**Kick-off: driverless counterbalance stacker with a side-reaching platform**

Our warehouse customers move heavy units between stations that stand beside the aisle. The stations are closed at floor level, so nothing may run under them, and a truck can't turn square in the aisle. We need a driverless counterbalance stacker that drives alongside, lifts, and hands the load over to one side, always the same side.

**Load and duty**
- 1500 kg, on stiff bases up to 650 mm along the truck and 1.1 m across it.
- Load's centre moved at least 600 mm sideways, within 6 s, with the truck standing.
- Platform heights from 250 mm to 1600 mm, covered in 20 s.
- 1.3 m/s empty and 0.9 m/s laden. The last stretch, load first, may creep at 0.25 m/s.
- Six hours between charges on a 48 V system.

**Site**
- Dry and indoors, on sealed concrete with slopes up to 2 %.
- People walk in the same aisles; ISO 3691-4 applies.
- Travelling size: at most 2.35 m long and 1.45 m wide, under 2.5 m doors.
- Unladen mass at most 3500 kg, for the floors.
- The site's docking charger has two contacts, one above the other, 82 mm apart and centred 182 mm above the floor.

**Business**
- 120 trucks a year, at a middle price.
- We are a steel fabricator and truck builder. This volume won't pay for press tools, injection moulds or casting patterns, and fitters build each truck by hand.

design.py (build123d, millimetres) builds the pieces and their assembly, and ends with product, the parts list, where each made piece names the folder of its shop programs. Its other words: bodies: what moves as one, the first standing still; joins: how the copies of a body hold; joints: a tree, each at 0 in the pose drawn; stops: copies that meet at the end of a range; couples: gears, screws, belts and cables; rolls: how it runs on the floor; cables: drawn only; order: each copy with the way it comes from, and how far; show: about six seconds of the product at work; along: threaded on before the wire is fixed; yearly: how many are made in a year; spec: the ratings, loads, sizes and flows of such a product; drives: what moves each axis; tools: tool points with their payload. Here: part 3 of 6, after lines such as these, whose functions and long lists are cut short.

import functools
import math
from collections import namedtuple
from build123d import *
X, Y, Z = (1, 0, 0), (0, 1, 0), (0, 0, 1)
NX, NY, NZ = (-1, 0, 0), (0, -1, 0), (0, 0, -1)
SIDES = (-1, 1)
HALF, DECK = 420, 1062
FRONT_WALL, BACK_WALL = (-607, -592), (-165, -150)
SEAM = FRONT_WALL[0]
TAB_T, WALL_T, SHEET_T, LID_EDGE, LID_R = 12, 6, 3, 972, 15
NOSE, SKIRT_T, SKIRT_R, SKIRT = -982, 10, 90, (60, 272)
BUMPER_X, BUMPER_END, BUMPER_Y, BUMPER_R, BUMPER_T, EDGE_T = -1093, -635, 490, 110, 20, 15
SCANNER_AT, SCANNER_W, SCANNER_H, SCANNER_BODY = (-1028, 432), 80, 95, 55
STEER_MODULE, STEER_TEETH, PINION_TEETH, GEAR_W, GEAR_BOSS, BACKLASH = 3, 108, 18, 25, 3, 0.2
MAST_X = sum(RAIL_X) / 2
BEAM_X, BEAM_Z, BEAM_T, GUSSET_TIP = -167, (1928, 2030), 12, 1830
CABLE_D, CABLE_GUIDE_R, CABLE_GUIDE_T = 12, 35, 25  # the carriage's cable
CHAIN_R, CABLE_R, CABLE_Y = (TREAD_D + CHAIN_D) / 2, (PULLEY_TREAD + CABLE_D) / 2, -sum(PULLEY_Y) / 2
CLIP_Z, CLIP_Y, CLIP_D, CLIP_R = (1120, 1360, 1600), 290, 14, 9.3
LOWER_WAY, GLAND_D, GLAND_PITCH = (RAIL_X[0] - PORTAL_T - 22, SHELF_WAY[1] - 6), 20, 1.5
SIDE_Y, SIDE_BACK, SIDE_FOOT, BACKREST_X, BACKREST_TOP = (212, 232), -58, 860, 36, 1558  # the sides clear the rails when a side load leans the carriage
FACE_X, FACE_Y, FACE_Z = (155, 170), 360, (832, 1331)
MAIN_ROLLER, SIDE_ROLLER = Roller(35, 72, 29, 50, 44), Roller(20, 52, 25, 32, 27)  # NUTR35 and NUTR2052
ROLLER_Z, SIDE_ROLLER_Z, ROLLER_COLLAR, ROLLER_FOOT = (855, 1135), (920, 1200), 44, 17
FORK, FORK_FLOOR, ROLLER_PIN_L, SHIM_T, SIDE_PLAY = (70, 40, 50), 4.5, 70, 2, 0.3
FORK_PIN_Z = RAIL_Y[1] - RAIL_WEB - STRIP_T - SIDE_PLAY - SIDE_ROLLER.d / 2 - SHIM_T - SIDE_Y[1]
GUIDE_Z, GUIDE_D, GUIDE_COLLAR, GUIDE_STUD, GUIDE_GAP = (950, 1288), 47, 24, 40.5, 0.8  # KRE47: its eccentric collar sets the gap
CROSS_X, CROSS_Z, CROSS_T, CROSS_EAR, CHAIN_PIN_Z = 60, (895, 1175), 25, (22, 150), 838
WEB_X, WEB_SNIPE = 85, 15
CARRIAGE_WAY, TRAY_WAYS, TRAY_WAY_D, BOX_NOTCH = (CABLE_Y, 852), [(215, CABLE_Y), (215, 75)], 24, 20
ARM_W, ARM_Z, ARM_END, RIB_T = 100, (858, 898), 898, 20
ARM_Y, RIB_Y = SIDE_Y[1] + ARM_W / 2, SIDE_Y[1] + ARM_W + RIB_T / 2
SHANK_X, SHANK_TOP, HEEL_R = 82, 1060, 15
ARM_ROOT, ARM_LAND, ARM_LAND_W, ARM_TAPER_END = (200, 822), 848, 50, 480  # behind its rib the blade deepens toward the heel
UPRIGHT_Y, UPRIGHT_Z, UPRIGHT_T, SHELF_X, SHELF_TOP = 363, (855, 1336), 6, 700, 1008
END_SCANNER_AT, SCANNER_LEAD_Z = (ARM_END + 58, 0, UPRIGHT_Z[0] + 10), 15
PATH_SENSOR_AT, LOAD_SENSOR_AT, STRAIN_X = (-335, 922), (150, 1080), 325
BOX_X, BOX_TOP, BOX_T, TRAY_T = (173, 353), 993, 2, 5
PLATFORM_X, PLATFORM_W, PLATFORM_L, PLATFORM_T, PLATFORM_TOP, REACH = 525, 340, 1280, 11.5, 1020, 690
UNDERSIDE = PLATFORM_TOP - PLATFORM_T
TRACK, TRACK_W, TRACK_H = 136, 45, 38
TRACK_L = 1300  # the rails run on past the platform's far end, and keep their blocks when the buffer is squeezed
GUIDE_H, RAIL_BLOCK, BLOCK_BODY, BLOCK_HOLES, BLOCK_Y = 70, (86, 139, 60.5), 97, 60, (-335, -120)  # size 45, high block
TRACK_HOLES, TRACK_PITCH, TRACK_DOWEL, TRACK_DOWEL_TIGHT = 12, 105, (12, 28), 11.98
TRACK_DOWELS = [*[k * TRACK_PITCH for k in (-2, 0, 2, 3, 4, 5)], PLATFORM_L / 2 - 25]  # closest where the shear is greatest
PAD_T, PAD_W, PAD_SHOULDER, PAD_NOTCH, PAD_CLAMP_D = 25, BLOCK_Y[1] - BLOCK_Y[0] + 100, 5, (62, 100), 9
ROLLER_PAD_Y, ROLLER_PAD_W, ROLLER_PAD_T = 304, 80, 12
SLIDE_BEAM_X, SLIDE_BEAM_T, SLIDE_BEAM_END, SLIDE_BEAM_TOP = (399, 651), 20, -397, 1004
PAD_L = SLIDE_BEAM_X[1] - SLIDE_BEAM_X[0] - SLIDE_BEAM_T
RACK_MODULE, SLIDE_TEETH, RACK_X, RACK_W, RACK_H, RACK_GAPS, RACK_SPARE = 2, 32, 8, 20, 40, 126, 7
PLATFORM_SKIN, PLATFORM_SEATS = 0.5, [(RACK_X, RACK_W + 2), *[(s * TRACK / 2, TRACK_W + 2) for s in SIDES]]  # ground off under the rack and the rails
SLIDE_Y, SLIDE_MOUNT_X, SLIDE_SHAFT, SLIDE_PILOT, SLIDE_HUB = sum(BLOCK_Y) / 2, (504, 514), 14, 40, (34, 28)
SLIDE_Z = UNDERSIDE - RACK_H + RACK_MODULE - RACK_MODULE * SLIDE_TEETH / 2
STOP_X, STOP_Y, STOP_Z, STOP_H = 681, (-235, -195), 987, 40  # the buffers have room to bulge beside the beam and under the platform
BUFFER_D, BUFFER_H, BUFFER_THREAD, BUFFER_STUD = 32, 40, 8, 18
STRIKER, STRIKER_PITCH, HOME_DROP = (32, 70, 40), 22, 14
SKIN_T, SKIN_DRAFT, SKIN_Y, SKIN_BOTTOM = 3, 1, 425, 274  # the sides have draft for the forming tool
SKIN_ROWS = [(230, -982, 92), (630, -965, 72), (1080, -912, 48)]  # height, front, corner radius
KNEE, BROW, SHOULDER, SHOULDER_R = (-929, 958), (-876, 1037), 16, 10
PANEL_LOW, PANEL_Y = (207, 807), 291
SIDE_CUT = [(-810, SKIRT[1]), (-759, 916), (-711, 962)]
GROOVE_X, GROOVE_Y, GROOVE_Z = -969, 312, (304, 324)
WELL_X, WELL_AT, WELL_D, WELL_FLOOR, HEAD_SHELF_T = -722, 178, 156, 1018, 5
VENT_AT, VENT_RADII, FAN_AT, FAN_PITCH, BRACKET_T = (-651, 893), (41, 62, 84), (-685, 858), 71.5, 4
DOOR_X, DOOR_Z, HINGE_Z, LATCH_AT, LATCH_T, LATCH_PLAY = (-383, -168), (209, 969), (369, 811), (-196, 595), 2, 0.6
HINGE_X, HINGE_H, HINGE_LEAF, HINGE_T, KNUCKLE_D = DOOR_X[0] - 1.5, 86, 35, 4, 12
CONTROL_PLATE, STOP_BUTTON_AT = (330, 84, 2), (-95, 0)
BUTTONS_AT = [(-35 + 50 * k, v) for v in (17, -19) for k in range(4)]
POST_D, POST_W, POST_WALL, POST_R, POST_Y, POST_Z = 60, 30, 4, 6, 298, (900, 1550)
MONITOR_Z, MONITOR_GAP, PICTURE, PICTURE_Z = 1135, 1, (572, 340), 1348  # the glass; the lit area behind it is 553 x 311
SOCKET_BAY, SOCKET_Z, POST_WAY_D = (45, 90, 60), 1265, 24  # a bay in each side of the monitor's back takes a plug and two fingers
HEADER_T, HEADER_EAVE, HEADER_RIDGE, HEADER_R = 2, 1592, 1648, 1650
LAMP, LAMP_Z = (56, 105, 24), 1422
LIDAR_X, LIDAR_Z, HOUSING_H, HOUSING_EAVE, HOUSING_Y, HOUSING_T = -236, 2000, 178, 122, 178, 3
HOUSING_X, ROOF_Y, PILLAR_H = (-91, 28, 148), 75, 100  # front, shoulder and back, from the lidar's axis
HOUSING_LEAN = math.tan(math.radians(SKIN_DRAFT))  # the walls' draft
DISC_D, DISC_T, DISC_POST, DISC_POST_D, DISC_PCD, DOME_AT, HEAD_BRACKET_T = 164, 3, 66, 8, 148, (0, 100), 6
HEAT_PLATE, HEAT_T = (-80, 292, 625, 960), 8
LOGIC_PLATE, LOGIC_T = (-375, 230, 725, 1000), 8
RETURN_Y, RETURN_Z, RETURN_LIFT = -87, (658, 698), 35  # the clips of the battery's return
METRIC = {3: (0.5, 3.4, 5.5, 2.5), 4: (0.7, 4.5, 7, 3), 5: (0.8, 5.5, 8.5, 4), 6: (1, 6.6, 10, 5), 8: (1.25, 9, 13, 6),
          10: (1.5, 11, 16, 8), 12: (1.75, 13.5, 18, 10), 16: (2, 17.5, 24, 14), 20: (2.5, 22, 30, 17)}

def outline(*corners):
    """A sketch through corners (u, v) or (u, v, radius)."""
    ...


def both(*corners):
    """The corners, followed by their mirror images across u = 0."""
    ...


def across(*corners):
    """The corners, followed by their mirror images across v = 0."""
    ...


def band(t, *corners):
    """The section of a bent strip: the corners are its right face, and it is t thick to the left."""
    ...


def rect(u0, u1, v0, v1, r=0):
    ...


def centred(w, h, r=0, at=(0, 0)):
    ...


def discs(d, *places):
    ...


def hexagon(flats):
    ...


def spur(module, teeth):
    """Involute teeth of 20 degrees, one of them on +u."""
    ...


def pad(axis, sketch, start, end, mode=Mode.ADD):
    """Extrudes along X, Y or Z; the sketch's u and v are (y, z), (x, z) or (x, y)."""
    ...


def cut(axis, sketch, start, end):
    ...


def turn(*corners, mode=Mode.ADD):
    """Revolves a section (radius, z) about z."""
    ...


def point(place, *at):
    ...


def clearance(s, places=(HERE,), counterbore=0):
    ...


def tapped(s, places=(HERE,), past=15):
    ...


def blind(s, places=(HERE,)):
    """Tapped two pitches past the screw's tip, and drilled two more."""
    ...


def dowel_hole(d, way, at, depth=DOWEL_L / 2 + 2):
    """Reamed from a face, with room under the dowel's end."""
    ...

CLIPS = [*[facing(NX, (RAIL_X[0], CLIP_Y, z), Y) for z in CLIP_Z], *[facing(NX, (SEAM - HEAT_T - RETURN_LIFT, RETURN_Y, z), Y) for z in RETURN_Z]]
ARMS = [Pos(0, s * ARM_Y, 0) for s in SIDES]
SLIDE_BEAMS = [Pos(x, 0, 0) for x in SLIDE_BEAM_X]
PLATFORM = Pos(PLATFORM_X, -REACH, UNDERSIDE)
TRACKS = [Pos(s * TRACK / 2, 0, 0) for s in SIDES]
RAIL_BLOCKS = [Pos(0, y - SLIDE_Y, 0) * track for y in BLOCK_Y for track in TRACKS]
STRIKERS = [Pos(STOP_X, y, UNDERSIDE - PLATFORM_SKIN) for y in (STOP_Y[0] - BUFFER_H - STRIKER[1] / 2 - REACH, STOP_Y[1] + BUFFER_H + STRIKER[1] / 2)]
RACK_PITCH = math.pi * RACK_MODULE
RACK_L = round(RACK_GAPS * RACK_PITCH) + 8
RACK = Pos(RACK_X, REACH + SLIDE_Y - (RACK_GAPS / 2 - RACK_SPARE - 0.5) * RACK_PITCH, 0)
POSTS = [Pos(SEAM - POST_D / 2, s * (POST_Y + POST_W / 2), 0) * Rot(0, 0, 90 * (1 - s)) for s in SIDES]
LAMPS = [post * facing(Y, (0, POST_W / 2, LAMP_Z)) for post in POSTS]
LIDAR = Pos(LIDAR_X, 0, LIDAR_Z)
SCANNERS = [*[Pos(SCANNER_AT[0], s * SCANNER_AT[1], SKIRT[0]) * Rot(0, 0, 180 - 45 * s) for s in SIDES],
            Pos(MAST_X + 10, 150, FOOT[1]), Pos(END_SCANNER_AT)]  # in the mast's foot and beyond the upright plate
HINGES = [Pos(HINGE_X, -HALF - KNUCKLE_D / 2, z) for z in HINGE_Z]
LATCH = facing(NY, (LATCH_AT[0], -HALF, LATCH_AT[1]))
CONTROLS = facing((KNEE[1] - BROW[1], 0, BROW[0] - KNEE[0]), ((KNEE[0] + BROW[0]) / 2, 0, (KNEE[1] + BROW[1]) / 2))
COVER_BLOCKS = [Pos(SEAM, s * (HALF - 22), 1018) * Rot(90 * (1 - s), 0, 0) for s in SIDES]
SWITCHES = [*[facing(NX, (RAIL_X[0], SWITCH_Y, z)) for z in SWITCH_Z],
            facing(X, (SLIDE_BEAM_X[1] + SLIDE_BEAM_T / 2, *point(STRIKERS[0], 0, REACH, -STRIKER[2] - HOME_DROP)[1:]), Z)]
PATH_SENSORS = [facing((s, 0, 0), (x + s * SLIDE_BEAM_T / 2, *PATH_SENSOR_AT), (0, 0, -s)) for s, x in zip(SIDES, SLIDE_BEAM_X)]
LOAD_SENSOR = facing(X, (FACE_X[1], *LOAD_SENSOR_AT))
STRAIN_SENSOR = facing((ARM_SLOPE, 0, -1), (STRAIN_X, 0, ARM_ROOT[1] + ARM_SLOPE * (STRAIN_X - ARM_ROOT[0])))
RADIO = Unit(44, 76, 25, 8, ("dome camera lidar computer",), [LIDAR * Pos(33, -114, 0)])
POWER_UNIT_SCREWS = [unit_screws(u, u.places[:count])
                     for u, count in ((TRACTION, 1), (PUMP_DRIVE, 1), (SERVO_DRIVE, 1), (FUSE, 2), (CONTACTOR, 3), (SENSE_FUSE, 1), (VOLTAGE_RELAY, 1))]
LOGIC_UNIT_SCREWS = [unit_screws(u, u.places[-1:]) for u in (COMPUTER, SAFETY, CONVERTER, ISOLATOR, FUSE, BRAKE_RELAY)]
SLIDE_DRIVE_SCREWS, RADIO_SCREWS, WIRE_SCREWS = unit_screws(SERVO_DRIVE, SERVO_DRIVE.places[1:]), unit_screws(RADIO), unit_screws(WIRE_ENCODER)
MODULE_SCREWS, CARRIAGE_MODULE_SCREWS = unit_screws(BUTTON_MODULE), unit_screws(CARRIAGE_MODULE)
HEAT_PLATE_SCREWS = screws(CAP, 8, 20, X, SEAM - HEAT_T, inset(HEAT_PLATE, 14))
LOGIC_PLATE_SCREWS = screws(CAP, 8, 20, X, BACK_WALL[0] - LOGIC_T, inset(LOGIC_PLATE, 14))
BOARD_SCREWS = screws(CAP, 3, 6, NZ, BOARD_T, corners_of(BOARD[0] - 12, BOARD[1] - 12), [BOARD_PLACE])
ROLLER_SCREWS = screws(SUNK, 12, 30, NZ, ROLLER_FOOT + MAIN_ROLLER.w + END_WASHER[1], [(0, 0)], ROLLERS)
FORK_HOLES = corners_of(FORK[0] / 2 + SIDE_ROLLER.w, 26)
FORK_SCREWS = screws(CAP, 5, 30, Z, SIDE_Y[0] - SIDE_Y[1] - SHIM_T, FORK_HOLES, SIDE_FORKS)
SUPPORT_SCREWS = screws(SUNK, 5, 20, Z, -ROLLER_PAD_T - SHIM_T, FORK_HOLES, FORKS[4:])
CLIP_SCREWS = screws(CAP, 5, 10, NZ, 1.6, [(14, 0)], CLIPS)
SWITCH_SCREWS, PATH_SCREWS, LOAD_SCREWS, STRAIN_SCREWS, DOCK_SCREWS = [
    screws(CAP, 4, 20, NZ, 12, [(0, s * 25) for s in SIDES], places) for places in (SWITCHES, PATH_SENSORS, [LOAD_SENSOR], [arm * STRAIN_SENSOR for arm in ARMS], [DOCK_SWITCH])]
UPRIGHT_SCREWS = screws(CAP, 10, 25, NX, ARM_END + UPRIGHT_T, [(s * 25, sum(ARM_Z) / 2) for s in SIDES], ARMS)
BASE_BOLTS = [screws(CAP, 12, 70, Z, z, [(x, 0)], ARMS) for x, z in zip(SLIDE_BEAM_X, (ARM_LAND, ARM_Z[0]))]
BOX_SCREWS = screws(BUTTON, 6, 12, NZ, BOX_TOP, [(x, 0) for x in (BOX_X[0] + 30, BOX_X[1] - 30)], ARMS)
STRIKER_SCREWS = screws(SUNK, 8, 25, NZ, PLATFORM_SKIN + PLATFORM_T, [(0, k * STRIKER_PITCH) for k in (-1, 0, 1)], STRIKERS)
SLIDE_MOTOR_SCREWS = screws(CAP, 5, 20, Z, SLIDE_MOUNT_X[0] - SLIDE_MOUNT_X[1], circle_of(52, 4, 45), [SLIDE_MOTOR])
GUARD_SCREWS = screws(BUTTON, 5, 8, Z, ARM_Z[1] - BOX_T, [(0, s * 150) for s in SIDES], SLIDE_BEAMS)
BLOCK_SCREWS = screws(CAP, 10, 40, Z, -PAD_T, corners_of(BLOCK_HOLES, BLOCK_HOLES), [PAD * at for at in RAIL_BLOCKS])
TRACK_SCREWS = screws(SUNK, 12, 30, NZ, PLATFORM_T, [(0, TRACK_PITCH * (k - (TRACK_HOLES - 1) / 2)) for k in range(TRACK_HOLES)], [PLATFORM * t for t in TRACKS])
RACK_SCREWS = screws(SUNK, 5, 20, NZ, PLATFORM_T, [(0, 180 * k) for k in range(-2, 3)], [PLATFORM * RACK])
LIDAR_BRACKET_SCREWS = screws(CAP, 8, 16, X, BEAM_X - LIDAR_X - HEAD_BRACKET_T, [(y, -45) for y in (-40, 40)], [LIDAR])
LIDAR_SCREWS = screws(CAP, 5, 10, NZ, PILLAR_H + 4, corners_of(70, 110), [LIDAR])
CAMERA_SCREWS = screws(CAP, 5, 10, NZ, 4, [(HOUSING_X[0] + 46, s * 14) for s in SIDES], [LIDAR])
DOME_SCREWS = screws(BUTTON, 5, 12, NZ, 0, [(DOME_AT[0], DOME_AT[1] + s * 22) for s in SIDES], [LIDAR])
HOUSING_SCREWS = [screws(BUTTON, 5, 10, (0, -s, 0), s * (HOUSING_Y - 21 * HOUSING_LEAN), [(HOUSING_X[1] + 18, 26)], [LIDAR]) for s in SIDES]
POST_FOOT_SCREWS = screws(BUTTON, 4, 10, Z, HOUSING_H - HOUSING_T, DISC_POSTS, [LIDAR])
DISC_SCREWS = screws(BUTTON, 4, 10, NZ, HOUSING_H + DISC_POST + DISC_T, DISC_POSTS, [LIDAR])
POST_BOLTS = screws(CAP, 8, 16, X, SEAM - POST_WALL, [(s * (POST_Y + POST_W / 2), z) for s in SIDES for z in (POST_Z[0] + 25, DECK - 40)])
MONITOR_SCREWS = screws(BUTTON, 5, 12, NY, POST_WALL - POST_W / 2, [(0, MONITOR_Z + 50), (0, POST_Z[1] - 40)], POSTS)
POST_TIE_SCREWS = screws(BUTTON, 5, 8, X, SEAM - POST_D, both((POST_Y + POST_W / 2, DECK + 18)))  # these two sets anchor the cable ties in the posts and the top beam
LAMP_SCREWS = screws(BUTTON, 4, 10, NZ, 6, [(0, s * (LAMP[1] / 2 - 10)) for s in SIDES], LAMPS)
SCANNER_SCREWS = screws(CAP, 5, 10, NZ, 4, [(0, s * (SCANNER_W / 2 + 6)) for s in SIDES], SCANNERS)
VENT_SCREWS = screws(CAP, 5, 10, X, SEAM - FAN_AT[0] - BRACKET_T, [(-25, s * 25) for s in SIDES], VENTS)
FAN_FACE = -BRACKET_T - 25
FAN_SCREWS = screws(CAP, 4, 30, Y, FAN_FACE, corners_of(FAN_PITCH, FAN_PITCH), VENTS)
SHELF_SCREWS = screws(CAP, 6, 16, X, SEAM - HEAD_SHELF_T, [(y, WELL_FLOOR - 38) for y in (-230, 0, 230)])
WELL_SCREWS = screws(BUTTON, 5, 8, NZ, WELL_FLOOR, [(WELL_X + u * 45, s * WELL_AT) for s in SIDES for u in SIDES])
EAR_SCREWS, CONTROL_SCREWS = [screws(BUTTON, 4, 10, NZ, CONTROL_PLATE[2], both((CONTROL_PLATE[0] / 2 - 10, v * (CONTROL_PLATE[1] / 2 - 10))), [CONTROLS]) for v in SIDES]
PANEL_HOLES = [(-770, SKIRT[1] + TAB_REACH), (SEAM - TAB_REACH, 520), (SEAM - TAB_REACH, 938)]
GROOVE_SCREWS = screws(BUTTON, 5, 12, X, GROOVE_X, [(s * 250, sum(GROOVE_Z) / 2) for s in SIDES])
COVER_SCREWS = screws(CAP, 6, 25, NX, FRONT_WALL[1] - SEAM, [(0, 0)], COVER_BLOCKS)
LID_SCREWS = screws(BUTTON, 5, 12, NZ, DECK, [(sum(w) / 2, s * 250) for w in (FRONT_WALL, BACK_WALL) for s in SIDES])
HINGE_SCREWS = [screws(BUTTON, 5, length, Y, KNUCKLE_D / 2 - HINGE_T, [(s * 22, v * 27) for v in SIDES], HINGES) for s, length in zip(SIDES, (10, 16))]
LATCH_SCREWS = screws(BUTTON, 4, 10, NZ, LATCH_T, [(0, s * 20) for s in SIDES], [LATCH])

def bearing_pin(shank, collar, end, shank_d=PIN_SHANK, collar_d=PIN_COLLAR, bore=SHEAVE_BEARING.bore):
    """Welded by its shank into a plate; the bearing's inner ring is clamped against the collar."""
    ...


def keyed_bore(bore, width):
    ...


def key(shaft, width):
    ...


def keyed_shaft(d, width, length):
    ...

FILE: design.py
def make_carriage_plate():
    with BuildPart() as p:
        pad(X, outline(*both((FACE_Y, FACE_Z[0]), (FACE_Y, FACE_Z[1] - 70), (FACE_Y - 45, FACE_Z[1]))), *FACE_X)
        for s in SIDES:  # the arms' blades pass through
            cut(X, Pos(s * ARM_Y, 0) * rect(-ARM_W / 2 - 1, ARM_W / 2 + 1, 0, ARM_Z[1] + HEEL_R + 5, 4), *FACE_X)
        cut(X, discs(GLAND_D, CARRIAGE_WAY), *FACE_X)
        blind(LOAD_SCREWS, [LOAD_SENSOR])
    return p.part


def make_carriage_web():  # closes plate and cross bars to a box, which the arms' unequal loads can't twist
    y, low, high, c = SIDE_Y[0], CROSS_Z[0] + CROSS_T, CROSS_Z[1], WEB_SNIPE
    with BuildPart() as p:
        pad(X, outline(*both((y - c, low), (y, low + c), (y, high - c), (y - c, high))), WEB_X, WEB_X + WALL_T)
    return p.part


def make_backrest_bar():
    with BuildPart() as p:
        pad(Y, rect(FACE_X[0] - TAB_T, FACE_X[0], BACKREST_TOP - 50, BACKREST_TOP), -SIDE_Y[0], SIDE_Y[0])
    return p.part


def make_cross_bar():  # backs the carriage sides at the height of the side rollers
    with BuildPart() as p:
        pad(Z, outline(*across((FACE_X[0], SIDE_Y[0]), (CROSS_EAR[0], SIDE_Y[0]), (CROSS_EAR[0], SIDE_Y[0] - TAB_T), (CROSS_X, CROSS_EAR[1], 40))), 0, CROSS_T)
    return p.part

def make_cable_guide():  # keeps the falling leg plumb up to full lift, so that the cable's way is always as long
    back, low = CROSS_X - 2, CARRIAGE_WAY[1] + CABLE_D / 2
    with BuildPart() as p:
        pad(Y, outline((back, CROSS_Z[0]), (back, low, CABLE_GUIDE_R), (back + 42, low), (back + 42, CROSS_Z[0])), CABLE_Y - CABLE_GUIDE_T / 2, CABLE_Y + CABLE_GUIDE_T / 2)
    return p.part


def make_chain_lug():  # at full lift the clevis can still rise 20 before it meets the sheave
    x, z, top = MAST_X + CHAIN_R, CHAIN_PIN_Z, CROSS_Z[0]
    with BuildPart() as p:
        pad(Y, outline((x - 14, z - 14, 12), (CROSS_X, z - 14), (FACE_X[0], FACE_Z[0]), (FACE_X[0], top), (CROSS_X, top), (CROSS_X, z + 14), (x - 14, z + 14, 12)), -TAB_T / 2, TAB_T / 2)
        cut(Y, discs(10.2, (x, z)), -TAB_T, TAB_T)
    return p.part


def make_roller_stub():
    with BuildPart() as p:
        bearing_pin(SIDE_Y[1] - SIDE_Y[0] - 5, ROLLER_FOOT, ROLLER_FOOT + MAIN_ROLLER.w, MAIN_ROLLER.bore, ROLLER_COLLAR, MAIN_ROLLER.bore)
        blind(ROLLER_SCREWS)
    return p.part


def inner_ring(roller):
    bore, rim, race, w = roller.bore / 2, roller.face / 2, roller.race / 2, roller.w
    turn((bore, 0), (rim, 0), (rim, 2.5), (race, 2.5), (race, w - 2.5), (rim, w - 2.5), (rim, w), (bore, w))


def outer_ring(roller):
    rim, race, r, w = roller.face / 2 + 0.1, roller.race / 2 + 0.05, roller.d / 2, roller.w
    turn((rim, 0.5), (r, 0.5, 1), (r, w - 0.5, 1), (rim, w - 0.5), (rim, w - 2.7), (race, w - 2.7), (race, 2.7), (rim, 2.7))


def make_roller_inner_ring():
    with BuildPart() as p:
        inner_ring(MAIN_ROLLER)
    return p.part


def make_main_roller():
    with BuildPart() as p:
        outer_ring(MAIN_ROLLER)
    return p.part


def make_side_roller_ring():
    with BuildPart() as p:
        inner_ring(SIDE_ROLLER)
    return p.part


def make_side_roller():  # in pairs: four run on the mast's wear strips, and two under the platform's rails
    with BuildPart() as p:
        outer_ring(SIDE_ROLLER)
    return p.part


FORK_SLOT, FORK_BORE = 2 * SIDE_ROLLER.w + 0.2, SIDE_ROLLER.bore - 0.03


def make_roller_fork():
    with BuildPart() as p:
        pad(Z, centred(*FORK[:2]), 0, FORK[2])
        cut(Z, centred(FORK_SLOT, FORK[1]), FORK_FLOOR, FORK[2])
        cut(X, discs(FORK_BORE, (0, FORK_PIN_Z)), -FORK[0], FORK[0])
        blind(FORK_SCREWS)
    return p.part


def make_fork_shim():  # slides in past the slackened screws; its thickness, 0.5 to 4, sets the roller's play on the welded frame
    slot = METRIC[FORK_SCREWS.d][1]
    with BuildPart() as p:
        pad(Z, centred(*FORK[:2], 1), -SHIM_T, 0)
        for u, v in FORK_HOLES[::2]:
            cut(Z, rect(u - slot / 2, u + slot / 2, v - slot / 2, FORK[1], 2.5), -SHIM_T, 0)
    return p.part


def make_guide_roller_stud():
    collar = GUIDE_COLLAR / 2 - 0.02
    with BuildPart() as p:
        turn((0, -GUIDE_STUD), (10, -GUIDE_STUD), (10, -18), (collar, -18), (collar, 0), (18.5, 0), (18.5, 2), (14, 2), (14, 23.6), (18.5, 23.6), (18.5, 25.6), (0, 25.6))
        cut(Z, hexagon(10), 19, 25.6)
    return p.part


def make_guide_roller():
    with BuildPart() as p:
        turn((18.6, 0.8), (GUIDE_D / 2, 0.8, 1), (GUIDE_D / 2, 24.8, 1), (18.6, 24.8), (18.6, 23.4), (14.05, 23.4), (14.05, 2.2), (18.6, 2.2))
    return p.part


def arm_profile(*top):
    """Shank, heel and blade in one; top holds further corners of the blade's upper edge."""
    land = [(SLIDE_BEAM_X[0] - s * ARM_LAND_W / 2, ARM_LAND) for s in SIDES]
    return outline((FACE_X[0], SHANK_TOP), (FACE_X[0], ARM_Z[1], HEEL_R), *top, (ARM_END, ARM_Z[1]), (ARM_END, ARM_Z[0]), (ARM_TAPER_END, ARM_Z[0]), *land, ARM_ROOT,
                   (SHANK_X, ARM_ROOT[1], 60), (SHANK_X, SHANK_TOP, 20))


def make_fork_arm():  # its shank is welded all round to the carriage side, and no weld crosses the heel
    with BuildPart() as p:
        pad(Y, arm_profile(), -ARM_W / 2, ARM_W / 2)
        for s in BASE_BOLTS:
            clearance(s)
        blind(UPRIGHT_SCREWS)
        blind(BOX_SCREWS._replace(length=BOX_TOP - ARM_Z[1] + 12))
        blind(STRAIN_SCREWS, [STRAIN_SENSOR])
    return p.part


def make_arm_rib():
    low, heel, toe = FACE_Z[0] - 15, FACE_X[0] - 30, 476
    with BuildPart() as p:
        pad(Y, outline((heel, low, 22), (toe, low, 22), (toe + 6, ARM_Z[0]), (FACE_X[1], ARM_Z[0]), (FACE_X[1], FACE_Z[0]), (FACE_X[0], FACE_Z[0]),
                       (FACE_X[0], ARM_Z[0]), (heel, ARM_Z[0])), -RIB_T / 2, RIB_T / 2)
        cut(Y, discs(180, *[(x, low - 80) for x in (280, 380)]), -RIB_T, RIB_T)  # scallops
    return p.part


def make_upright_plate():
    with BuildPart() as p:
        pad(X, outline(*both((UPRIGHT_Y, UPRIGHT_Z[0], 5), (UPRIGHT_Y, UPRIGHT_Z[1], 35))), ARM_END, ARM_END + UPRIGHT_T)
        cut(X, discs(GLAND_D, (0, END_SCANNER_AT[2] + SCANNER_LEAD_Z)), ARM_END, ARM_END + UPRIGHT_T)
        clearance(UPRIGHT_SCREWS, ARMS)
    return p.part


def make_scanner_bracket():  # stands proud of its scanner
    x, _, top = END_SCANNER_AT
    half = SCANNER_W / 2 + 20
    with BuildPart() as p:
        pad(Z, outline(*across((ARM_END + UPRIGHT_T, half), (x + SCANNER_W / 2 + 5, half, 30))), top - UPRIGHT_T, top)
        tapped(SCANNER_SCREWS, SCANNERS[3:])
    return p.part


def make_upright_shelf():
    with BuildPart() as p:
        pad(Z, outline(*across((ARM_END, UPRIGHT_Y), (SHELF_X, UPRIGHT_Y, 5))), SHELF_TOP - UPRIGHT_T, SHELF_TOP)
    return p.part


def make_shelf_rib():
    with BuildPart() as p:
        pad(Y, rect(SHELF_X + 10, ARM_END, ARM_Z[1], SHELF_TOP - UPRIGHT_T), -UPRIGHT_T / 2, UPRIGHT_T / 2)
    return p.part


def make_drive_box():
    with BuildPart() as p:
        pad(X, band(BOX_T, *both((FACE_Y, ARM_Z[1] + 1), (FACE_Y, BOX_TOP, 2 * BOX_T))), *BOX_X)
        cut(Z, centred(BOX_NOTCH, BOX_NOTCH, 5, (BOX_X[0], LOAD_SENSOR_AT[0])), BOX_TOP - BOX_T, BOX_TOP)  # for the load sensor's lead
        clearance(BOX_SCREWS, ARMS)
    return p.part


def make_drive_tray():
    with BuildPart() as p:
        pad(Z, rect(BOX_X[0] + 6, BOX_X[1], 10 - FACE_Y, FACE_Y - 10, 5), ARM_Z[1], ARM_Z[1] + TRAY_T)
        cut(Z, discs(TRAY_WAY_D, *TRAY_WAYS), ARM_Z[1], BOX_TOP)
        clearance(BOX_SCREWS._replace(length=BOX_TOP - ARM_Z[1]), ARMS)
        for s in (SLIDE_DRIVE_SCREWS, CARRIAGE_MODULE_SCREWS):
            tapped(s, s.places)
    return p.part


# ---------------------------------------------------------------- platform slide
SLIDE_WAY, SLIDE_WAY_D = (0, ARM_Z[1] + 53), 22  # a plain hole for three leads, on the beams' neutral axis


def slide_beam(k):
    x = SLIDE_BEAM_X[k]
    pad(X, rect(SLIDE_BEAM_END, FACE_Y, ARM_Z[1], SLIDE_BEAM_TOP), x - SLIDE_BEAM_T / 2, x + SLIDE_BEAM_T / 2)
    cut(X, discs(SLIDE_WAY_D, SLIDE_WAY), 0, ARM_END)
    blind(BASE_BOLTS[k], ARMS)
    blind(GUARD_SCREWS, SLIDE_BEAMS)
    blind(PATH_SCREWS, PATH_SENSORS)


def make_inner_slide_beam():
    with BuildPart() as p:
        slide_beam(0)
        cut(X, centred(64, 64, 10, (SLIDE_Y, SLIDE_Z)), 0, ARM_END)
    return p.part


def make_outer_slide_beam():
    with BuildPart() as p:
        slide_beam(1)
        blind(SWITCH_SCREWS, SWITCHES[2:])
    return p.part


def make_slide_guard():  # keeps fingers from the pinion
    side = ARM_Y - ARM_W / 2 - 3
    with BuildPart() as p:
        pad(Z, rect(SLIDE_BEAM_X[0] - SLIDE_BEAM_T / 2, SLIDE_BEAM_X[1] + SLIDE_BEAM_T / 2, -side, side, 5), ARM_Z[1] - BOX_T, ARM_Z[1])
        clearance(GUARD_SCREWS, SLIDE_BEAMS)
    return p.part


def make_slide_end_plate():  # shuts the frame's end under the blocks and the rack
    half, shoulder, tongue = PAD_L / 2, UNDERSIDE - GUIDE_H - 1, (TRACK - RAIL_BLOCK[0]) / 2 - 5
    with BuildPart() as p:
        pad(Y, outline(*both((half, ARM_Z[1] + 1), (half, shoulder), (tongue, shoulder, 3), (tongue, UNDERSIDE - RACK_H - 3, 3))), -WALL_T / 2, WALL_T / 2)
    return p.part


BLOCK_SEATS = [(4 - PAD_L / 2, (RAIL_BLOCK[0] - TRACK) / 2), ((TRACK - RAIL_BLOCK[0]) / 2 - 1, PAD_L / 2 - 4)]  # the first ends in the datum shoulder
PAD_CLAMPS = across((0, PAD_W / 2 - 20), (0, PAD_NOTCH[1] / 2 + 20))  # for the milling fixture's screws


def pad_blank():
    """Notched for the motor, its mount and the pinion."""
    reach, half = PAD_NOTCH[0], PAD_NOTCH[1] / 2
    return outline(*across((PAD_L / 2, PAD_W / 2), (-PAD_L / 2, PAD_W / 2), (-PAD_L / 2, half), (reach, half, 10)))


def make_block_pad():  # welded from below; all four seats are then milled in one set-up, to a height taken from the motor's pilot
    with BuildPart() as p:
        pad(Z, pad_blank(), -PAD_T, PAD_SHOULDER)
        for seat in BLOCK_SEATS:
            cut(Y, rect(*seat, 0, PAD_SHOULDER), -PAD_W, PAD_W)
        cut(Z, discs(PAD_CLAMP_D, *PAD_CLAMPS), -PAD_T, PAD_SHOULDER)
        clearance(BLOCK_SCREWS, RAIL_BLOCKS)
    return p.part


def make_roller_pad():  # its rollers bear the drawn-in platform's far end
    with BuildPart() as p:
        pad(Z, centred(PAD_L, ROLLER_PAD_W), -ROLLER_PAD_T, 0)
        clearance(SUPPORT_SCREWS, [track * Pos(0, 0, SHIM_T) for track in TRACKS])
    return p.part


def make_slide_motor_mount():
    with BuildPart() as p:
        pad(Z, centred(PAD_NOTCH[1], 72), SLIDE_MOUNT_X[0] - SLIDE_MOUNT_X[1], 0)
        cut(Z, discs(SLIDE_PILOT + 0.4), -20, 0)
        clearance(SLIDE_MOTOR_SCREWS)
    return p.part


def make_buffer_block():  # welded along its top and bottom edges, so that the buffers sit on clean faces
    with BuildPart() as p:
        pad(Y, rect(SLIDE_BEAM_X[1] + SLIDE_BEAM_T / 2, STOP_X + BUFFER_D / 2, SLIDE_BEAM_TOP - STOP_H, SLIDE_BEAM_TOP), *STOP_Y)
        cut(Y, discs(BUFFER_THREAD, (STOP_X, STOP_Z)), *STOP_Y)
    return p.part


def make_buffer():  # stops the laden platform from full speed, with the drive still pushing
    with BuildPart() as p:
        turn((0, -BUFFER_STUD), (BUFFER_THREAD / 2, -BUFFER_STUD), (BUFFER_THREAD / 2, 0), (BUFFER_D / 2, 0), (BUFFER_D / 2, BUFFER_H, 2), (0, BUFFER_H))
    return p.part


def make_platform():  # the rails are set parallel on their blocks and then dowelled, so that plate and rails bend as one
    with BuildPart() as p:
        pad(Z, centred(PLATFORM_W, PLATFORM_L, 35), -PLATFORM_SKIN, PLATFORM_T)
        for x, w in PLATFORM_SEATS:
            cut(Z, centred(w, PLATFORM_L, at=(x, 0)), -PLATFORM_SKIN, 0)
        cut(Z, discs(TRACK_DOWEL_TIGHT, *[(s * TRACK / 2, y) for s in SIDES for y in TRACK_DOWELS]), 0, PLATFORM_T)
        clearance(TRACK_SCREWS, TRACKS)
        clearance(RACK_SCREWS, [RACK])
        clearance(STRIKER_SCREWS, [PLATFORM.inverse() * at for at in STRIKERS])
    return p.part


def make_striker():
    with BuildPart() as p:
        pad(Z, centred(*STRIKER[:2]), -STRIKER[2], 0)
        blind(STRIKER_SCREWS)
    return p.part


def make_rack():
    m, lean = RACK_MODULE, math.tan(math.radians(20))
    half = RACK_PITCH / 4 + BACKLASH / 2
    with BuildSketch() as gaps:
        with GridLocations(RACK_PITCH, 0, RACK_GAPS, 1):
            add(outline(*both((half + m * lean, -RACK_H), (half - 1.25 * m * lean, 2.25 * m - RACK_H))))
    with BuildPart() as p:
        pad(Y, rect(-RACK_W / 2, RACK_W / 2, -RACK_H, 0), -RACK_L / 2, RACK_L / 2)
        cut(X, gaps.sketch, -RACK_W, RACK_W)
        blind(RACK_SCREWS)
    return p.part


def rail_section(play):
    """Size 45 profile rail, hanging from z = 0."""
    w, waist = TRACK_W / 2 + play, TRACK_W / 2 - 6 + play
    return outline(*both((w, 0), (w, -10), (waist, -15), (waist, -21), (w, -26), (w, -TRACK_H - play)))


def make_profile_rail():
    with BuildPart() as p:
        pad(Y, rail_section(0), -PLATFORM_L / 2, TRACK_L - PLATFORM_L / 2)
        chamfer(p.edges().filter_by(Axis.X).group_by(Axis.Z)[0], 2)  # leads onto the rollers
        blind(TRACK_SCREWS)  # tapped from the base, so that the head is unbroken
        for y in TRACK_DOWELS:  # drilled and reamed in the rail's soft core at assembly, with the platform as the jig
            dowel_hole(TRACK_DOWEL_TIGHT, NZ, (0, y, 0), TRACK_DOWEL[1] - PLATFORM_T + 2)
    return p.part


def make_rail_block():
    w, length, h = RAIL_BLOCK
    with BuildPart() as p:
        pad(Y, rect(-w / 2, w / 2, 0, h), -BLOCK_BODY / 2, BLOCK_BODY / 2)
        pad(Y, rect(1 - w / 2, w / 2 - 1, 1, h, 2), -length / 2, length / 2)
        cut(Y, Pos(0, GUIDE_H) * rail_section(0.05), -length, length)
        tapped(BLOCK_SCREWS, past=2)
    return p.part


def make_slide_motor():
    with BuildPart() as p:
        pad(Z, discs(SLIDE_PILOT), -3, 0)
        pad(Z, discs(60), 0, 80)
        pad(Z, centred(60, 60, 8), 80, 215)
        pad(Z, discs(54), 215, 240)
        cut(Z, discs(SLIDE_SHAFT + 6.1), -3, 30.2)
        blind(SLIDE_MOTOR_SCREWS)
    return p.part


def make_slide_shaft():
    with BuildPart() as p:
        keyed_shaft(SLIDE_SHAFT, SLIDE_HUB[1], PLATFORM_X + RACK_X + RACK_W / 2 - SLIDE_MOUNT_X[0] + 30)
    return p.part


def make_slide_key():
    with BuildPart() as p:
        pad(*key(SLIDE_SHAFT, SLIDE_HUB[1]))
    return p.part


def make_slide_pinion():
    with BuildPart() as p:
        pad(Z, spur(RACK_MODULE, SLIDE_TEETH), 0, RACK_W)
        pad(Z, discs(SLIDE_HUB[0]), RACK_W, SLIDE_HUB[1])
        keyed_bore(SLIDE_SHAFT, SLIDE_HUB[1])
    return p.part


# ---------------------------------------------------------------- covers
def skin_side(x):
    return SKIN_Y + (x - SEAM) * math.tan(math.radians(SKIN_DRAFT))


@functools.cache
def nose_skin(wall):
    """The outside of the nose, or with wall its inside."""
    back, low, high = SEAM + 40, SKIN_ROWS[0][0], SKIN_ROWS[-1][0]
    along = lambda a, b, f: (a[0] + (b[0] - a[0]) * f, a[1] + (b[1] - a[1]) * f)
    roof = [along(BROW, (SEAM, DECK), 1.2), (*BROW, 24), along(BROW, KNEE, 2.5)]
    with BuildPart() as p:
        loft([Plane.XY.offset(z) * outline(*across((back, skin_side(back) - wall), (x + wall, skin_side(x + wall) - wall, r - wall))) for z, x, r in SKIN_ROWS])
        cut(Y, outline(*roof, (roof[2][0], high + 10), (roof[0][0], high + 10)), -2 * HALF, 2 * HALF)
        if wall:
            cut(Y, band(wall, *roof), -2 * HALF, 2 * HALF)
        for s in SIDES:  # a flat facet along each shoulder
            start, end = [Vector(x, s * (skin_side(x) - SHOULDER), z) for x, z in (BROW, (SEAM, DECK))]
            split(bisect_by=Plane(start, z_dir=(end - start).cross(Vector(0, 1, -s))).offset(-wall), keep=Keep.BOTTOM)
        top = [f for f in p.faces() if f.normal_at().Z > 0.4]
        middle = [f for f in top if abs(f.normal_at().Y) < 0.1]
        fillet([e for e in p.edges() if any(e in f.edges() for f in top) and sum(e in f.edges() for f in middle) < 2 and e.center().X < back - 1], SHOULDER_R - wall)
    return p.part


def dent(floor, corners, wall):
    """A hollow with walls at 45 degrees: its floor has the corners, and lies on the plane floor."""
    with BuildSketch() as s:
        add(outline(*corners))
        offset(amount=wall * math.tan(math.radians(22.5)), kind=Kind.INTERSECTION)
    with BuildSketch() as mouth:
        add(s.sketch)
        offset(amount=30, kind=Kind.INTERSECTION)
    loft([floor.offset(-wall) * s.sketch, floor.offset(30 - wall) * mouth.sketch], ruled=True, mode=Mode.SUBTRACT)


@functools.cache
def nose_cover_form(wall):
    with BuildPart() as p:
        add(nose_skin(wall))
        dent(Plane((GROOVE_X, 0, 0), NY, NX), both((GROOVE_Y, GROOVE_Z[0], 4), (GROOVE_Y, GROOVE_Z[1], 4)), wall)
        dent(Plane((-959, 0, 630), NY, (-1, 0, 0.17)), both((106, 0, 8), (160, 230, 8)), wall)
        front = max((f for f in p.faces() if f.inner_wires()), key=lambda f: f.area)
        fillet([e for w in front.inner_wires() for e in w.edges()], 14 - wall)
    return p.part


def top_cover_edge(gap):
    """Where the top cover lies in the nose cover, seen from the front."""
    return both((PANEL_LOW[0] + gap, PANEL_LOW[1] - gap, 6 * bool(gap)), (PANEL_Y + gap, KNEE[1], 6 * bool(gap)), (PANEL_Y + gap, DECK + 20))


def post_notch():
    return across((SEAM + 20, POST_Y + POST_W + 2), (SEAM - POST_D - 2, POST_Y + POST_W + 2, 5))


def side_cut():
    return [(SIDE_CUT[0][0] - 1, SKIN_BOTTOM - 14), *[(x - 1, z + 1, 20) for x, z in SIDE_CUT[1:]], (SEAM + 20, SIDE_CUT[2][1] + 1), (SEAM + 20, SKIN_BOTTOM - 14)]


def make_nose_cover():
    with BuildPart() as p:
        add(nose_cover_form(0))
        add(nose_cover_form(SKIN_T), mode=Mode.SUBTRACT)
        pad(Y, rect(BUMPER_X, SEAM - 1, SKIN_BOTTOM, DECK + 20), -2 * HALF, 2 * HALF, Mode.INTERSECT)
        cut(X, outline(*top_cover_edge(1)), BUMPER_X, SEAM)
        cut(Z, outline(*post_notch()), KNEE[1], DECK + 20)
        cut(Y, outline(*side_cut()), -2 * HALF, 2 * HALF)
        clearance(GROOVE_SCREWS)
    return p.part


@functools.cache
def top_cover_form(wall):
    with BuildPart() as well:
        r = WELL_D / 2 + wall * 0.77
        turn((0, -wall), (r, -wall, 8 + wall), (r + 20, 75 - wall), (0, 75 - wall))
    with BuildPart() as p:
        add(nose_skin(wall))
        with Locations(*[(WELL_X, s * WELL_AT, WELL_FLOOR) for s in SIDES]):
            add(well.part, mode=Mode.SUBTRACT)
        roof = max((f for f in p.faces() if f.inner_wires()), key=lambda f: f.area)
        fillet([e for w in roof.inner_wires() for e in w.edges()], 8 - wall)
    return p.part


def make_top_cover():
    with BuildPart() as holes:
        pad(Z, discs(22.5, STOP_BUTTON_AT), -10, 10)
        pad(Z, discs(16.5, *BUTTONS_AT), -10, 10)
    with BuildPart() as p:
        add(top_cover_form(0))
        add(top_cover_form(SKIN_T), mode=Mode.SUBTRACT)
        pad(X, outline(*top_cover_edge(0)), BUMPER_X, SEAM - 1, Mode.INTERSECT)
        add(CONTROLS * holes.part, mode=Mode.SUBTRACT)
        for s in (EAR_SCREWS, CONTROL_SCREWS, WELL_SCREWS):
            clearance(s, s.places)
    return p.part


def make_control_panel():
    with BuildPart() as p:
        pad(Z, centred(*CONTROL_PLATE[:2], 12), 0, CONTROL_PLATE[2])
        cut(Z, discs(22.5, STOP_BUTTON_AT), 0, CONTROL_PLATE[2])
        cut(Z, discs(16.5, *BUTTONS_AT), 0, CONTROL_PLATE[2])
        clearance(EAR_SCREWS)
        clearance(CONTROL_SCREWS)
    return p.part


def make_cover_block():
    y = point(COVER_BLOCKS[1])[1] + SKIN_T + 0.1
    with BuildPart() as p:
        pad(Z, outline((0, -10), (0, skin_side(SEAM) - y), (-50, skin_side(SEAM - 50) - y), (-50, 8), (-24, -10)), -14, 14)
        cut(X, discs(COVER_SCREWS.d + 1), -14, 0)
    return p.part


def make_head_shelf():  # its two ears take a blow on the stop button
    top, side, ear, r = WELL_FLOOR - SKIN_T, PANEL_Y - 25, EAR_SCREWS.seats[0][0], 2 * HEAD_SHELF_T
    tip, slope = (CONTROLS * Pos(0, 1 - CONTROL_PLATE[1] / 2, -SKIN_T)).position, CONTROLS.y_axis.direction
    knee = tip + slope * ((top - tip.Z) / slope.Z)
    with BuildPart() as p:
        pad(Y, band(HEAD_SHELF_T, (SEAM, top - 52), (SEAM, top, r), (knee.X, top, r), (tip.X, tip.Z)), -side, side)
        for y0, y1 in ((-side, -ear - 30), (20 - ear, ear - 20), (ear + 30, side)):
            cut(Z, rect(BUMPER_X, WELL_X - 70, y0, y1), KNEE[1] - 20, top)
        clearance(SHELF_SCREWS)
        tapped(WELL_SCREWS)
        tapped(EAR_SCREWS, [CONTROLS])
        tapped(MODULE_SCREWS, MODULE_SCREWS.places)
    return p.part


def make_side_panel():
    with BuildSketch() as slots:
        for r in VENT_RADII:
            SlotArc(Edge.make_circle(r, start_angle=180, end_angle=270), 9)
        Circle(9)
    with BuildPart() as p:
        pad(Y, outline(*SIDE_CUT[:1], *[(*c, 19) for c in SIDE_CUT[1:]], (SEAM - 1, SIDE_CUT[2][1]), (SEAM - 1, SKIRT[1])), -SHEET_T / 2, SHEET_T / 2)
        cut(Y, Pos(*VENT_AT) * slots.sketch, -SHEET_T, SHEET_T)
        cut(Y, discs(METRIC[5][1], *PANEL_HOLES), -SHEET_T, SHEET_T)
    return p.part


def make_deck_lid():
    with BuildPart() as p:
        pad(X, band(SHEET_T, *both((HALF, LID_EDGE), (HALF, DECK, LID_R))), SEAM, BACK_WALL[1])
        clearance(LID_SCREWS)
    return p.part


def make_door():
    with BuildPart() as p:
        pad(Y, rect(*DOOR_X, *DOOR_Z, 3), -HALF, SHEET_T - HALF)
        cut(Y, discs(14.5, LATCH_AT), -HALF, 0)
        clearance(HINGE_SCREWS[1], HINGES)
        clearance(LATCH_SCREWS, [LATCH])
    return p.part


def hinge_leaf(side):
    r = KNUCKLE_D / 2
    pad(Y, rect(*sorted((side * (r + 0.5), side * HINGE_LEAF)), -HINGE_H / 2, HINGE_H / 2, 2), r - HINGE_T, r)
    for z0, z1 in [(-19.8, 19.8)] if side > 0 else [(-HINGE_H / 2 + 3, -20), (20, HINGE_H / 2 - 3)]:
        pad(Z, discs(KNUCKLE_D), z0, z1)
        pad(Z, rect(*sorted((0, side * KNUCKLE_D)), r - HINGE_T, r), z0, z1)
    clearance(HINGE_SCREWS[side > 0])


def make_fixed_hinge_leaf():
    with BuildPart() as p:
        hinge_leaf(-1)
        pad(Z, discs(6), -20, 20)
    return p.part


def make_door_hinge_leaf():
    with BuildPart() as p:
        hinge_leaf(1)
        cut(Z, discs(6.1), -20, 20)
    return p.part

def make_latch_plate():
    with BuildPart() as p:
        pad(Z, centred(24, 56, 4), 0, LATCH_T)
        cut(Z, discs(14.5), 0, LATCH_T)
        clearance(LATCH_SCREWS)
    return p.part


CAM_Z = -SHEET_T - TAB_T - LATCH_PLAY


def make_latch_housing():
    with BuildPart() as p:
        pad(Z, centred(24, 56, 6), CAM_Z + 0.2, -SHEET_T)
        cut(Z, discs(13.1), -20, 0)
        tapped(LATCH_SCREWS)
    return p.part


def make_latch_cam():
    with BuildPart() as p:
        pad(Z, discs(13), CAM_Z, 1)
        pad(Z, rect(-10, 27, -9, 9, 6), CAM_Z - 3, CAM_Z)
        cut(Z, centred(7, 7), -6, 1)
    return p.part


def make_latch_wing():  # turns the latch, and is the door's grip
    with BuildPart() as p:
        pad(Z, centred(7, 7), -6, LATCH_T + 1)
        pad(Y, outline(*both((2.5, LATCH_T + 1), (4, LATCH_T + 13, 2))), -13, 13)
    return p.part


def make_vent_bracket():
    wall = SEAM - FAN_AT[0]
    with BuildPart() as p:
        pad(Z, band(BRACKET_T, (wall, -38), (wall, 0, 2 * BRACKET_T), (-45, 0)), -45, 45)
        cut(Y, discs(76), -BRACKET_T, 0)
        clearance(VENT_SCREWS)
        tapped(FAN_SCREWS)
    return p.part


def make_fan():
    with BuildPart() as p:
        pad(Y, centred(80, 80, 4), FAN_FACE, -BRACKET_T)
        cut(Y, discs(76), FAN_FACE, -BRACKET_T)
        pad(Y, discs(34), FAN_FACE, -BRACKET_T - 2)
        for angle in range(0, 180, 45):
            pad(Y, Rot(0, 0, angle) * centred(78, 6), FAN_FACE, FAN_FACE + 3)
        for d in (48, 62):
            pad(Y, discs(d + 2) - discs(d - 2), FAN_FACE, FAN_FACE + 2)
        clearance(FAN_SCREWS)
    return p.part


def make_horn():
    with BuildPart() as p:
        pad(Y, centred(80, 80, 4), FAN_FACE, -BRACKET_T)
        pad(Y, discs(50), FAN_FACE - 15, FAN_FACE)
        cut(Y, discs(68), -BRACKET_T - 8, -BRACKET_T)
        clearance(FAN_SCREWS)
    return p.part


def make_scanner():
    with BuildPart() as p:
        pad(Z, centred(SCANNER_W, SCANNER_W, 25), 0, SCANNER_BODY)
        chamfer(p.edges().group_by(Axis.Z)[-1], 5)
        pad(Z, centred(20, SCANNER_W + 26, 4), 0, 4)
        clearance(SCANNER_SCREWS)
    return p.part


def make_scanner_window():
    with BuildPart() as p:
        turn((0, SCANNER_BODY), (25, SCANNER_BODY), (28, SCANNER_H - 7), (32, SCANNER_H - 7), (32, SCANNER_H, 3), (0, SCANNER_H))
    return p.part


def make_stop_button():
    with BuildPart() as p:
        turn((0, -47), (10.5, -47), (10.5, -16), (11, -16), (11, 0), (15, 0), (15, 11, 2), (8.05, 11), (8.05, -2), (0, -2))
    return p.part


def make_stop_button_head():
    with BuildPart() as p:
        turn((0, 3), (8, 3), (8, 18), (16, 20), (20, 26, 2), (20, 36, 6), (0, 39))
    return p.part


def make_push_button():
    with BuildPart() as p:
        turn((0, -30), (7.5, -30), (7.5, -15), (8, -15), (8, 0), (10, 0), (10, 3, 1), (7, 3), (7, 5, 1), (0, 5))
    return p.part


# ---------------------------------------------------------------- display

def make_far_display_post():
    with BuildPart() as p:
        pad(Z, centred(POST_D, POST_W, POST_R), *POST_Z)
        cut(Z, centred(POST_D - 2 * POST_WALL, POST_W - 2 * POST_WALL, POST_R - POST_WALL), *POST_Z)
        cut(X, discs(METRIC[POST_BOLTS.d][1], *[(0, s[2]) for s in POST_BOLTS.seats[:2]]), 0, POST_D)
        clearance(MONITOR_SCREWS)
        cut(X, discs(14.5, *[(0, s[2]) for s in POST_BOLTS.seats[:2]]), -POST_D, 0)  # the screws' heads pass the outer walls
        cut(Y, discs(10.5, *[(0, s[2]) for s in MONITOR_SCREWS.seats]), 0, POST_W)
        tapped(LAMP_SCREWS, [POSTS[1].inverse() * LAMPS[1]], past=2)
        tapped(POST_TIE_SCREWS, [POSTS[1].inverse()], past=2)
        cut(Y, discs(12.5, (0, LAMP_Z)), 0, POST_W)
        cut(Y, discs(POST_WAY_D, (0, SOCKET_Z)), -POST_W, 0)  # passes an M12 plug
    return p.part


def make_near_display_post():
    with BuildPart() as p:
        add(mirror(make_far_display_post(), Plane.YZ, mode=Mode.PRIVATE))
    return p.part


def header_arch(inside):
    side = POST_Y + POST_W - inside
    return both((side, POST_Z[1]), (side, HEADER_EAVE - inside, 12 - inside), (0, HEADER_RIDGE - inside, HEADER_R))


def make_header_face():
    with BuildPart() as p:
        pad(X, outline(*header_arch(0)), 0, HEADER_T)
    return p.part


def make_header_arch():
    with BuildPart() as p:
        pad(X, band(HEADER_T, *header_arch(0)), HEADER_T, POST_D - HEADER_T)
    return p.part


def make_monitor():
    front, back, side = SEAM - POST_D + 1, SEAM - 4, POST_Y - MONITOR_GAP
    deep, wide, high = SOCKET_BAY
    with BuildPart() as p:
        pad(X, rect(-side, side, MONITOR_Z, POST_Z[1] - 1), front, back)
        cut(X, centred(PICTURE[0] + 3, PICTURE[1] + 3, at=(0, PICTURE_Z)), front, front + 3)
        for s in SIDES:
            cut(Y, rect(back - deep, back, SOCKET_Z - high / 2, SOCKET_Z + high / 2), s * (side - wide), s * side)
            pad(Y, discs(16, (SEAM - POST_D / 2, SOCKET_Z)), s * (side - wide), s * (side - wide + TERMINAL_H))
        blind(MONITOR_SCREWS, POSTS)
    return p.part


def make_monitor_glass():
    with BuildPart() as p:
        pad(X, centred(*PICTURE, at=(0, PICTURE_Z)), SEAM - POST_D + 1.5, SEAM - POST_D + 4)
    return p.part


def make_amber_lamp():
    with BuildPart() as p:
        pad(Z, centred(*LAMP[:2], 4), 0, LAMP[2])
        fillet(p.edges().group_by(Axis.Z)[-1], 3)
        clearance(LAMP_SCREWS, counterbore=LAMP[2])
    return p.part


# ---------------------------------------------------------------- lidar head
def housing_plan(wall):
    front, shoulder, back = HOUSING_X
    slant = wall * math.tan(math.radians(22.5))
    return across((back - wall, HOUSING_Y - wall, 12 - wall), (shoulder + slant, HOUSING_Y - wall, 14 - wall), (front + wall, 49 - slant, 50 - wall))


def housing_body(wall):
    with BuildPart() as p:
        extrude(outline(*housing_plan(wall)), HOUSING_H + 10, dir=Z, taper=SKIN_DRAFT)
        pad(X, outline(*both((HOUSING_Y + 10, 0), (HOUSING_Y + 10, HOUSING_EAVE - 5 - 1.15 * wall), (ROOF_Y - wall / 4, HOUSING_H - wall, 12 - wall))),
            HOUSING_X[0] - 1, HOUSING_X[2] + 1, Mode.INTERSECT)
        roof = [f for f in p.faces() if f.normal_at().Z > 0.4]
        fillet([e for f in roof for e in f.edges() if sum(e in g.edges() for g in roof) == 1], 7 - wall)
    return p.part


GROMMET_AT, LIDAR_HOLE, CAMERA_SLOT, CAMERA_Z = (HOUSING_X[2] - 28, 58), 88, (40, 104), 113
BEAM_NOTCH = (BEAM_X - LIDAR_X - 2, BEAM_Z[1] - LIDAR_Z + 4)


def make_lidar_housing():
    with BuildPart() as p:
        add(housing_body(0))
        add(housing_body(HOUSING_T), mode=Mode.SUBTRACT)
        cut(Y, rect(BEAM_NOTCH[0], HOUSING_X[2], 0, BEAM_NOTCH[1]), -HOUSING_Y, HOUSING_Y)
        cut(X, centred(*CAMERA_SLOT, 19.9, (0, CAMERA_Z)), HOUSING_X[0], HOUSING_X[0] + 10)
        cut(Z, centred(2 * HOUSING_Y, 2 * HOUSING_Y), 0, 0.5)  # the rim stands clear of the bracket
        cut(Z, discs(LIDAR_HOLE), HOUSING_EAVE, HOUSING_H)
        cut(Y, discs(16, GROMMET_AT), -HOUSING_Y, 0)
        clearance(POST_FOOT_SCREWS)
        for s in HOUSING_SCREWS:
            clearance(s)
    return p.part


def make_blanking_plug():
    with BuildPart() as p:
        turn((0, 2), (11, 2, 1), (11, 0), (8, 0), (8, -HOUSING_T), (8.6, -HOUSING_T), (7.5, -7), (0, -7))
    return p.part


def make_lidar_bracket():
    t, r, wall = HEAD_BRACKET_T, 2 * HEAD_BRACKET_T, BEAM_X - LIDAR_X
    front, shoulder, _ = HOUSING_X
    side, ear = HOUSING_Y - HOUSING_T - 38 * HOUSING_LEAN, HOUSING_SCREWS[0].seats[0][0]
    with BuildPart() as p:
        pad(Z, outline(*across((wall - r, side - r), (shoulder - 13, side - r), (front, 49, 50))), -t, 0)
        pad(Y, band(t, (wall, -62), (wall, 0, r), (wall - r - 1, 0)), -60, 60)
        pad(X, band(t, *both((-side, 38), (-side, -t, r))), ear - 12, ear + 10)
        cut(Z, discs(14, DOME_AT), -t, 0)
        clearance(LIDAR_BRACKET_SCREWS)
        clearance(DOME_SCREWS)
        for s in (CAMERA_SCREWS, LIDAR_SCREWS._replace(length=PILLAR_H + 10), *HOUSING_SCREWS):
            tapped(s)
        tapped(RADIO_SCREWS, [LIDAR.inverse() * RADIO.places[0]])
    return p.part


def make_guard_disc():
    with BuildPart() as p:
        pad(Z, discs(DISC_D), HOUSING_H + DISC_POST, HOUSING_H + DISC_POST + DISC_T)
        clearance(DISC_SCREWS)
    return p.part


def make_guard_post():
    with BuildPart() as p:
        pad(Z, discs(DISC_POST_D), HOUSING_H, HOUSING_H + DISC_POST)
        for s in (POST_FOOT_SCREWS, DISC_SCREWS):
            blind(s, [Pos(-DISC_PCD / 2, 0, 0)])
    return p.part


def make_lidar():
    with BuildPart() as p:
        pad(Z, centred(90, 124, 6), PILLAR_H, PILLAR_H + 4)
        pad(Z, centred(90, 92, 10), PILLAR_H, HOUSING_H - 8)
        clearance(LIDAR_SCREWS)
    return p.part


def make_lidar_window():
    with BuildPart() as p:
        turn((0, HOUSING_H - 8), (35, HOUSING_H - 8), (35, HOUSING_H + 44), (42, HOUSING_H + 46), (42, HOUSING_H + 52), (30, HOUSING_H + 60), (0, HOUSING_H + 60))
    return p.part


def make_camera():
    front = HOUSING_X[0] + HOUSING_T + 4
    with BuildPart() as p:
        pad(X, centred(46, 108, 8, (0, CAMERA_Z)), front, front + 26)
        pad(Z, rect(front + 16, front + 26, -23, 23), 0, 70)
        pad(Z, rect(front + 16, front + 50, -23, 23), 0, 4)
        cut(X, discs(14, *[(0, z) for z in (CAMERA_Z - 33, CAMERA_Z, CAMERA_Z + 33)]), front, front + 1)
        clearance(CAMERA_SCREWS)
    return p.part


def make_dome_camera():
    with BuildPart() as p:
        turn((0, -HEAD_BRACKET_T), (35, -HEAD_BRACKET_T), (35, -72, 28), (0, -72))
        blind(DOME_SCREWS, [Pos(-DOME_AT[0], -DOME_AT[1], 0)])
    return p.part


# ---------------------------------------------------------------- electrics
def make_heat_plate():
    with BuildPart() as p:
        pad(X, rect(*HEAT_PLATE, 8), SEAM - HEAT_T, SEAM)
        clearance(HEAT_PLATE_SCREWS)
        for s in POWER_UNIT_SCREWS:
            tapped(s, s.places)
        tapped(CLIP_SCREWS, CLIPS[len(CLIP_Z):], past=RETURN_LIFT)
    return p.part


def make_logic_plate():
    with BuildPart() as p:
        pad(X, rect(*LOGIC_PLATE, 8), BACK_WALL[0] - LOGIC_T, BACK_WALL[0])
        clearance(LOGIC_PLATE_SCREWS)
        for s in (*LOGIC_UNIT_SCREWS, BOARD_SCREWS):
            tapped(s, s.places)
    return p.part
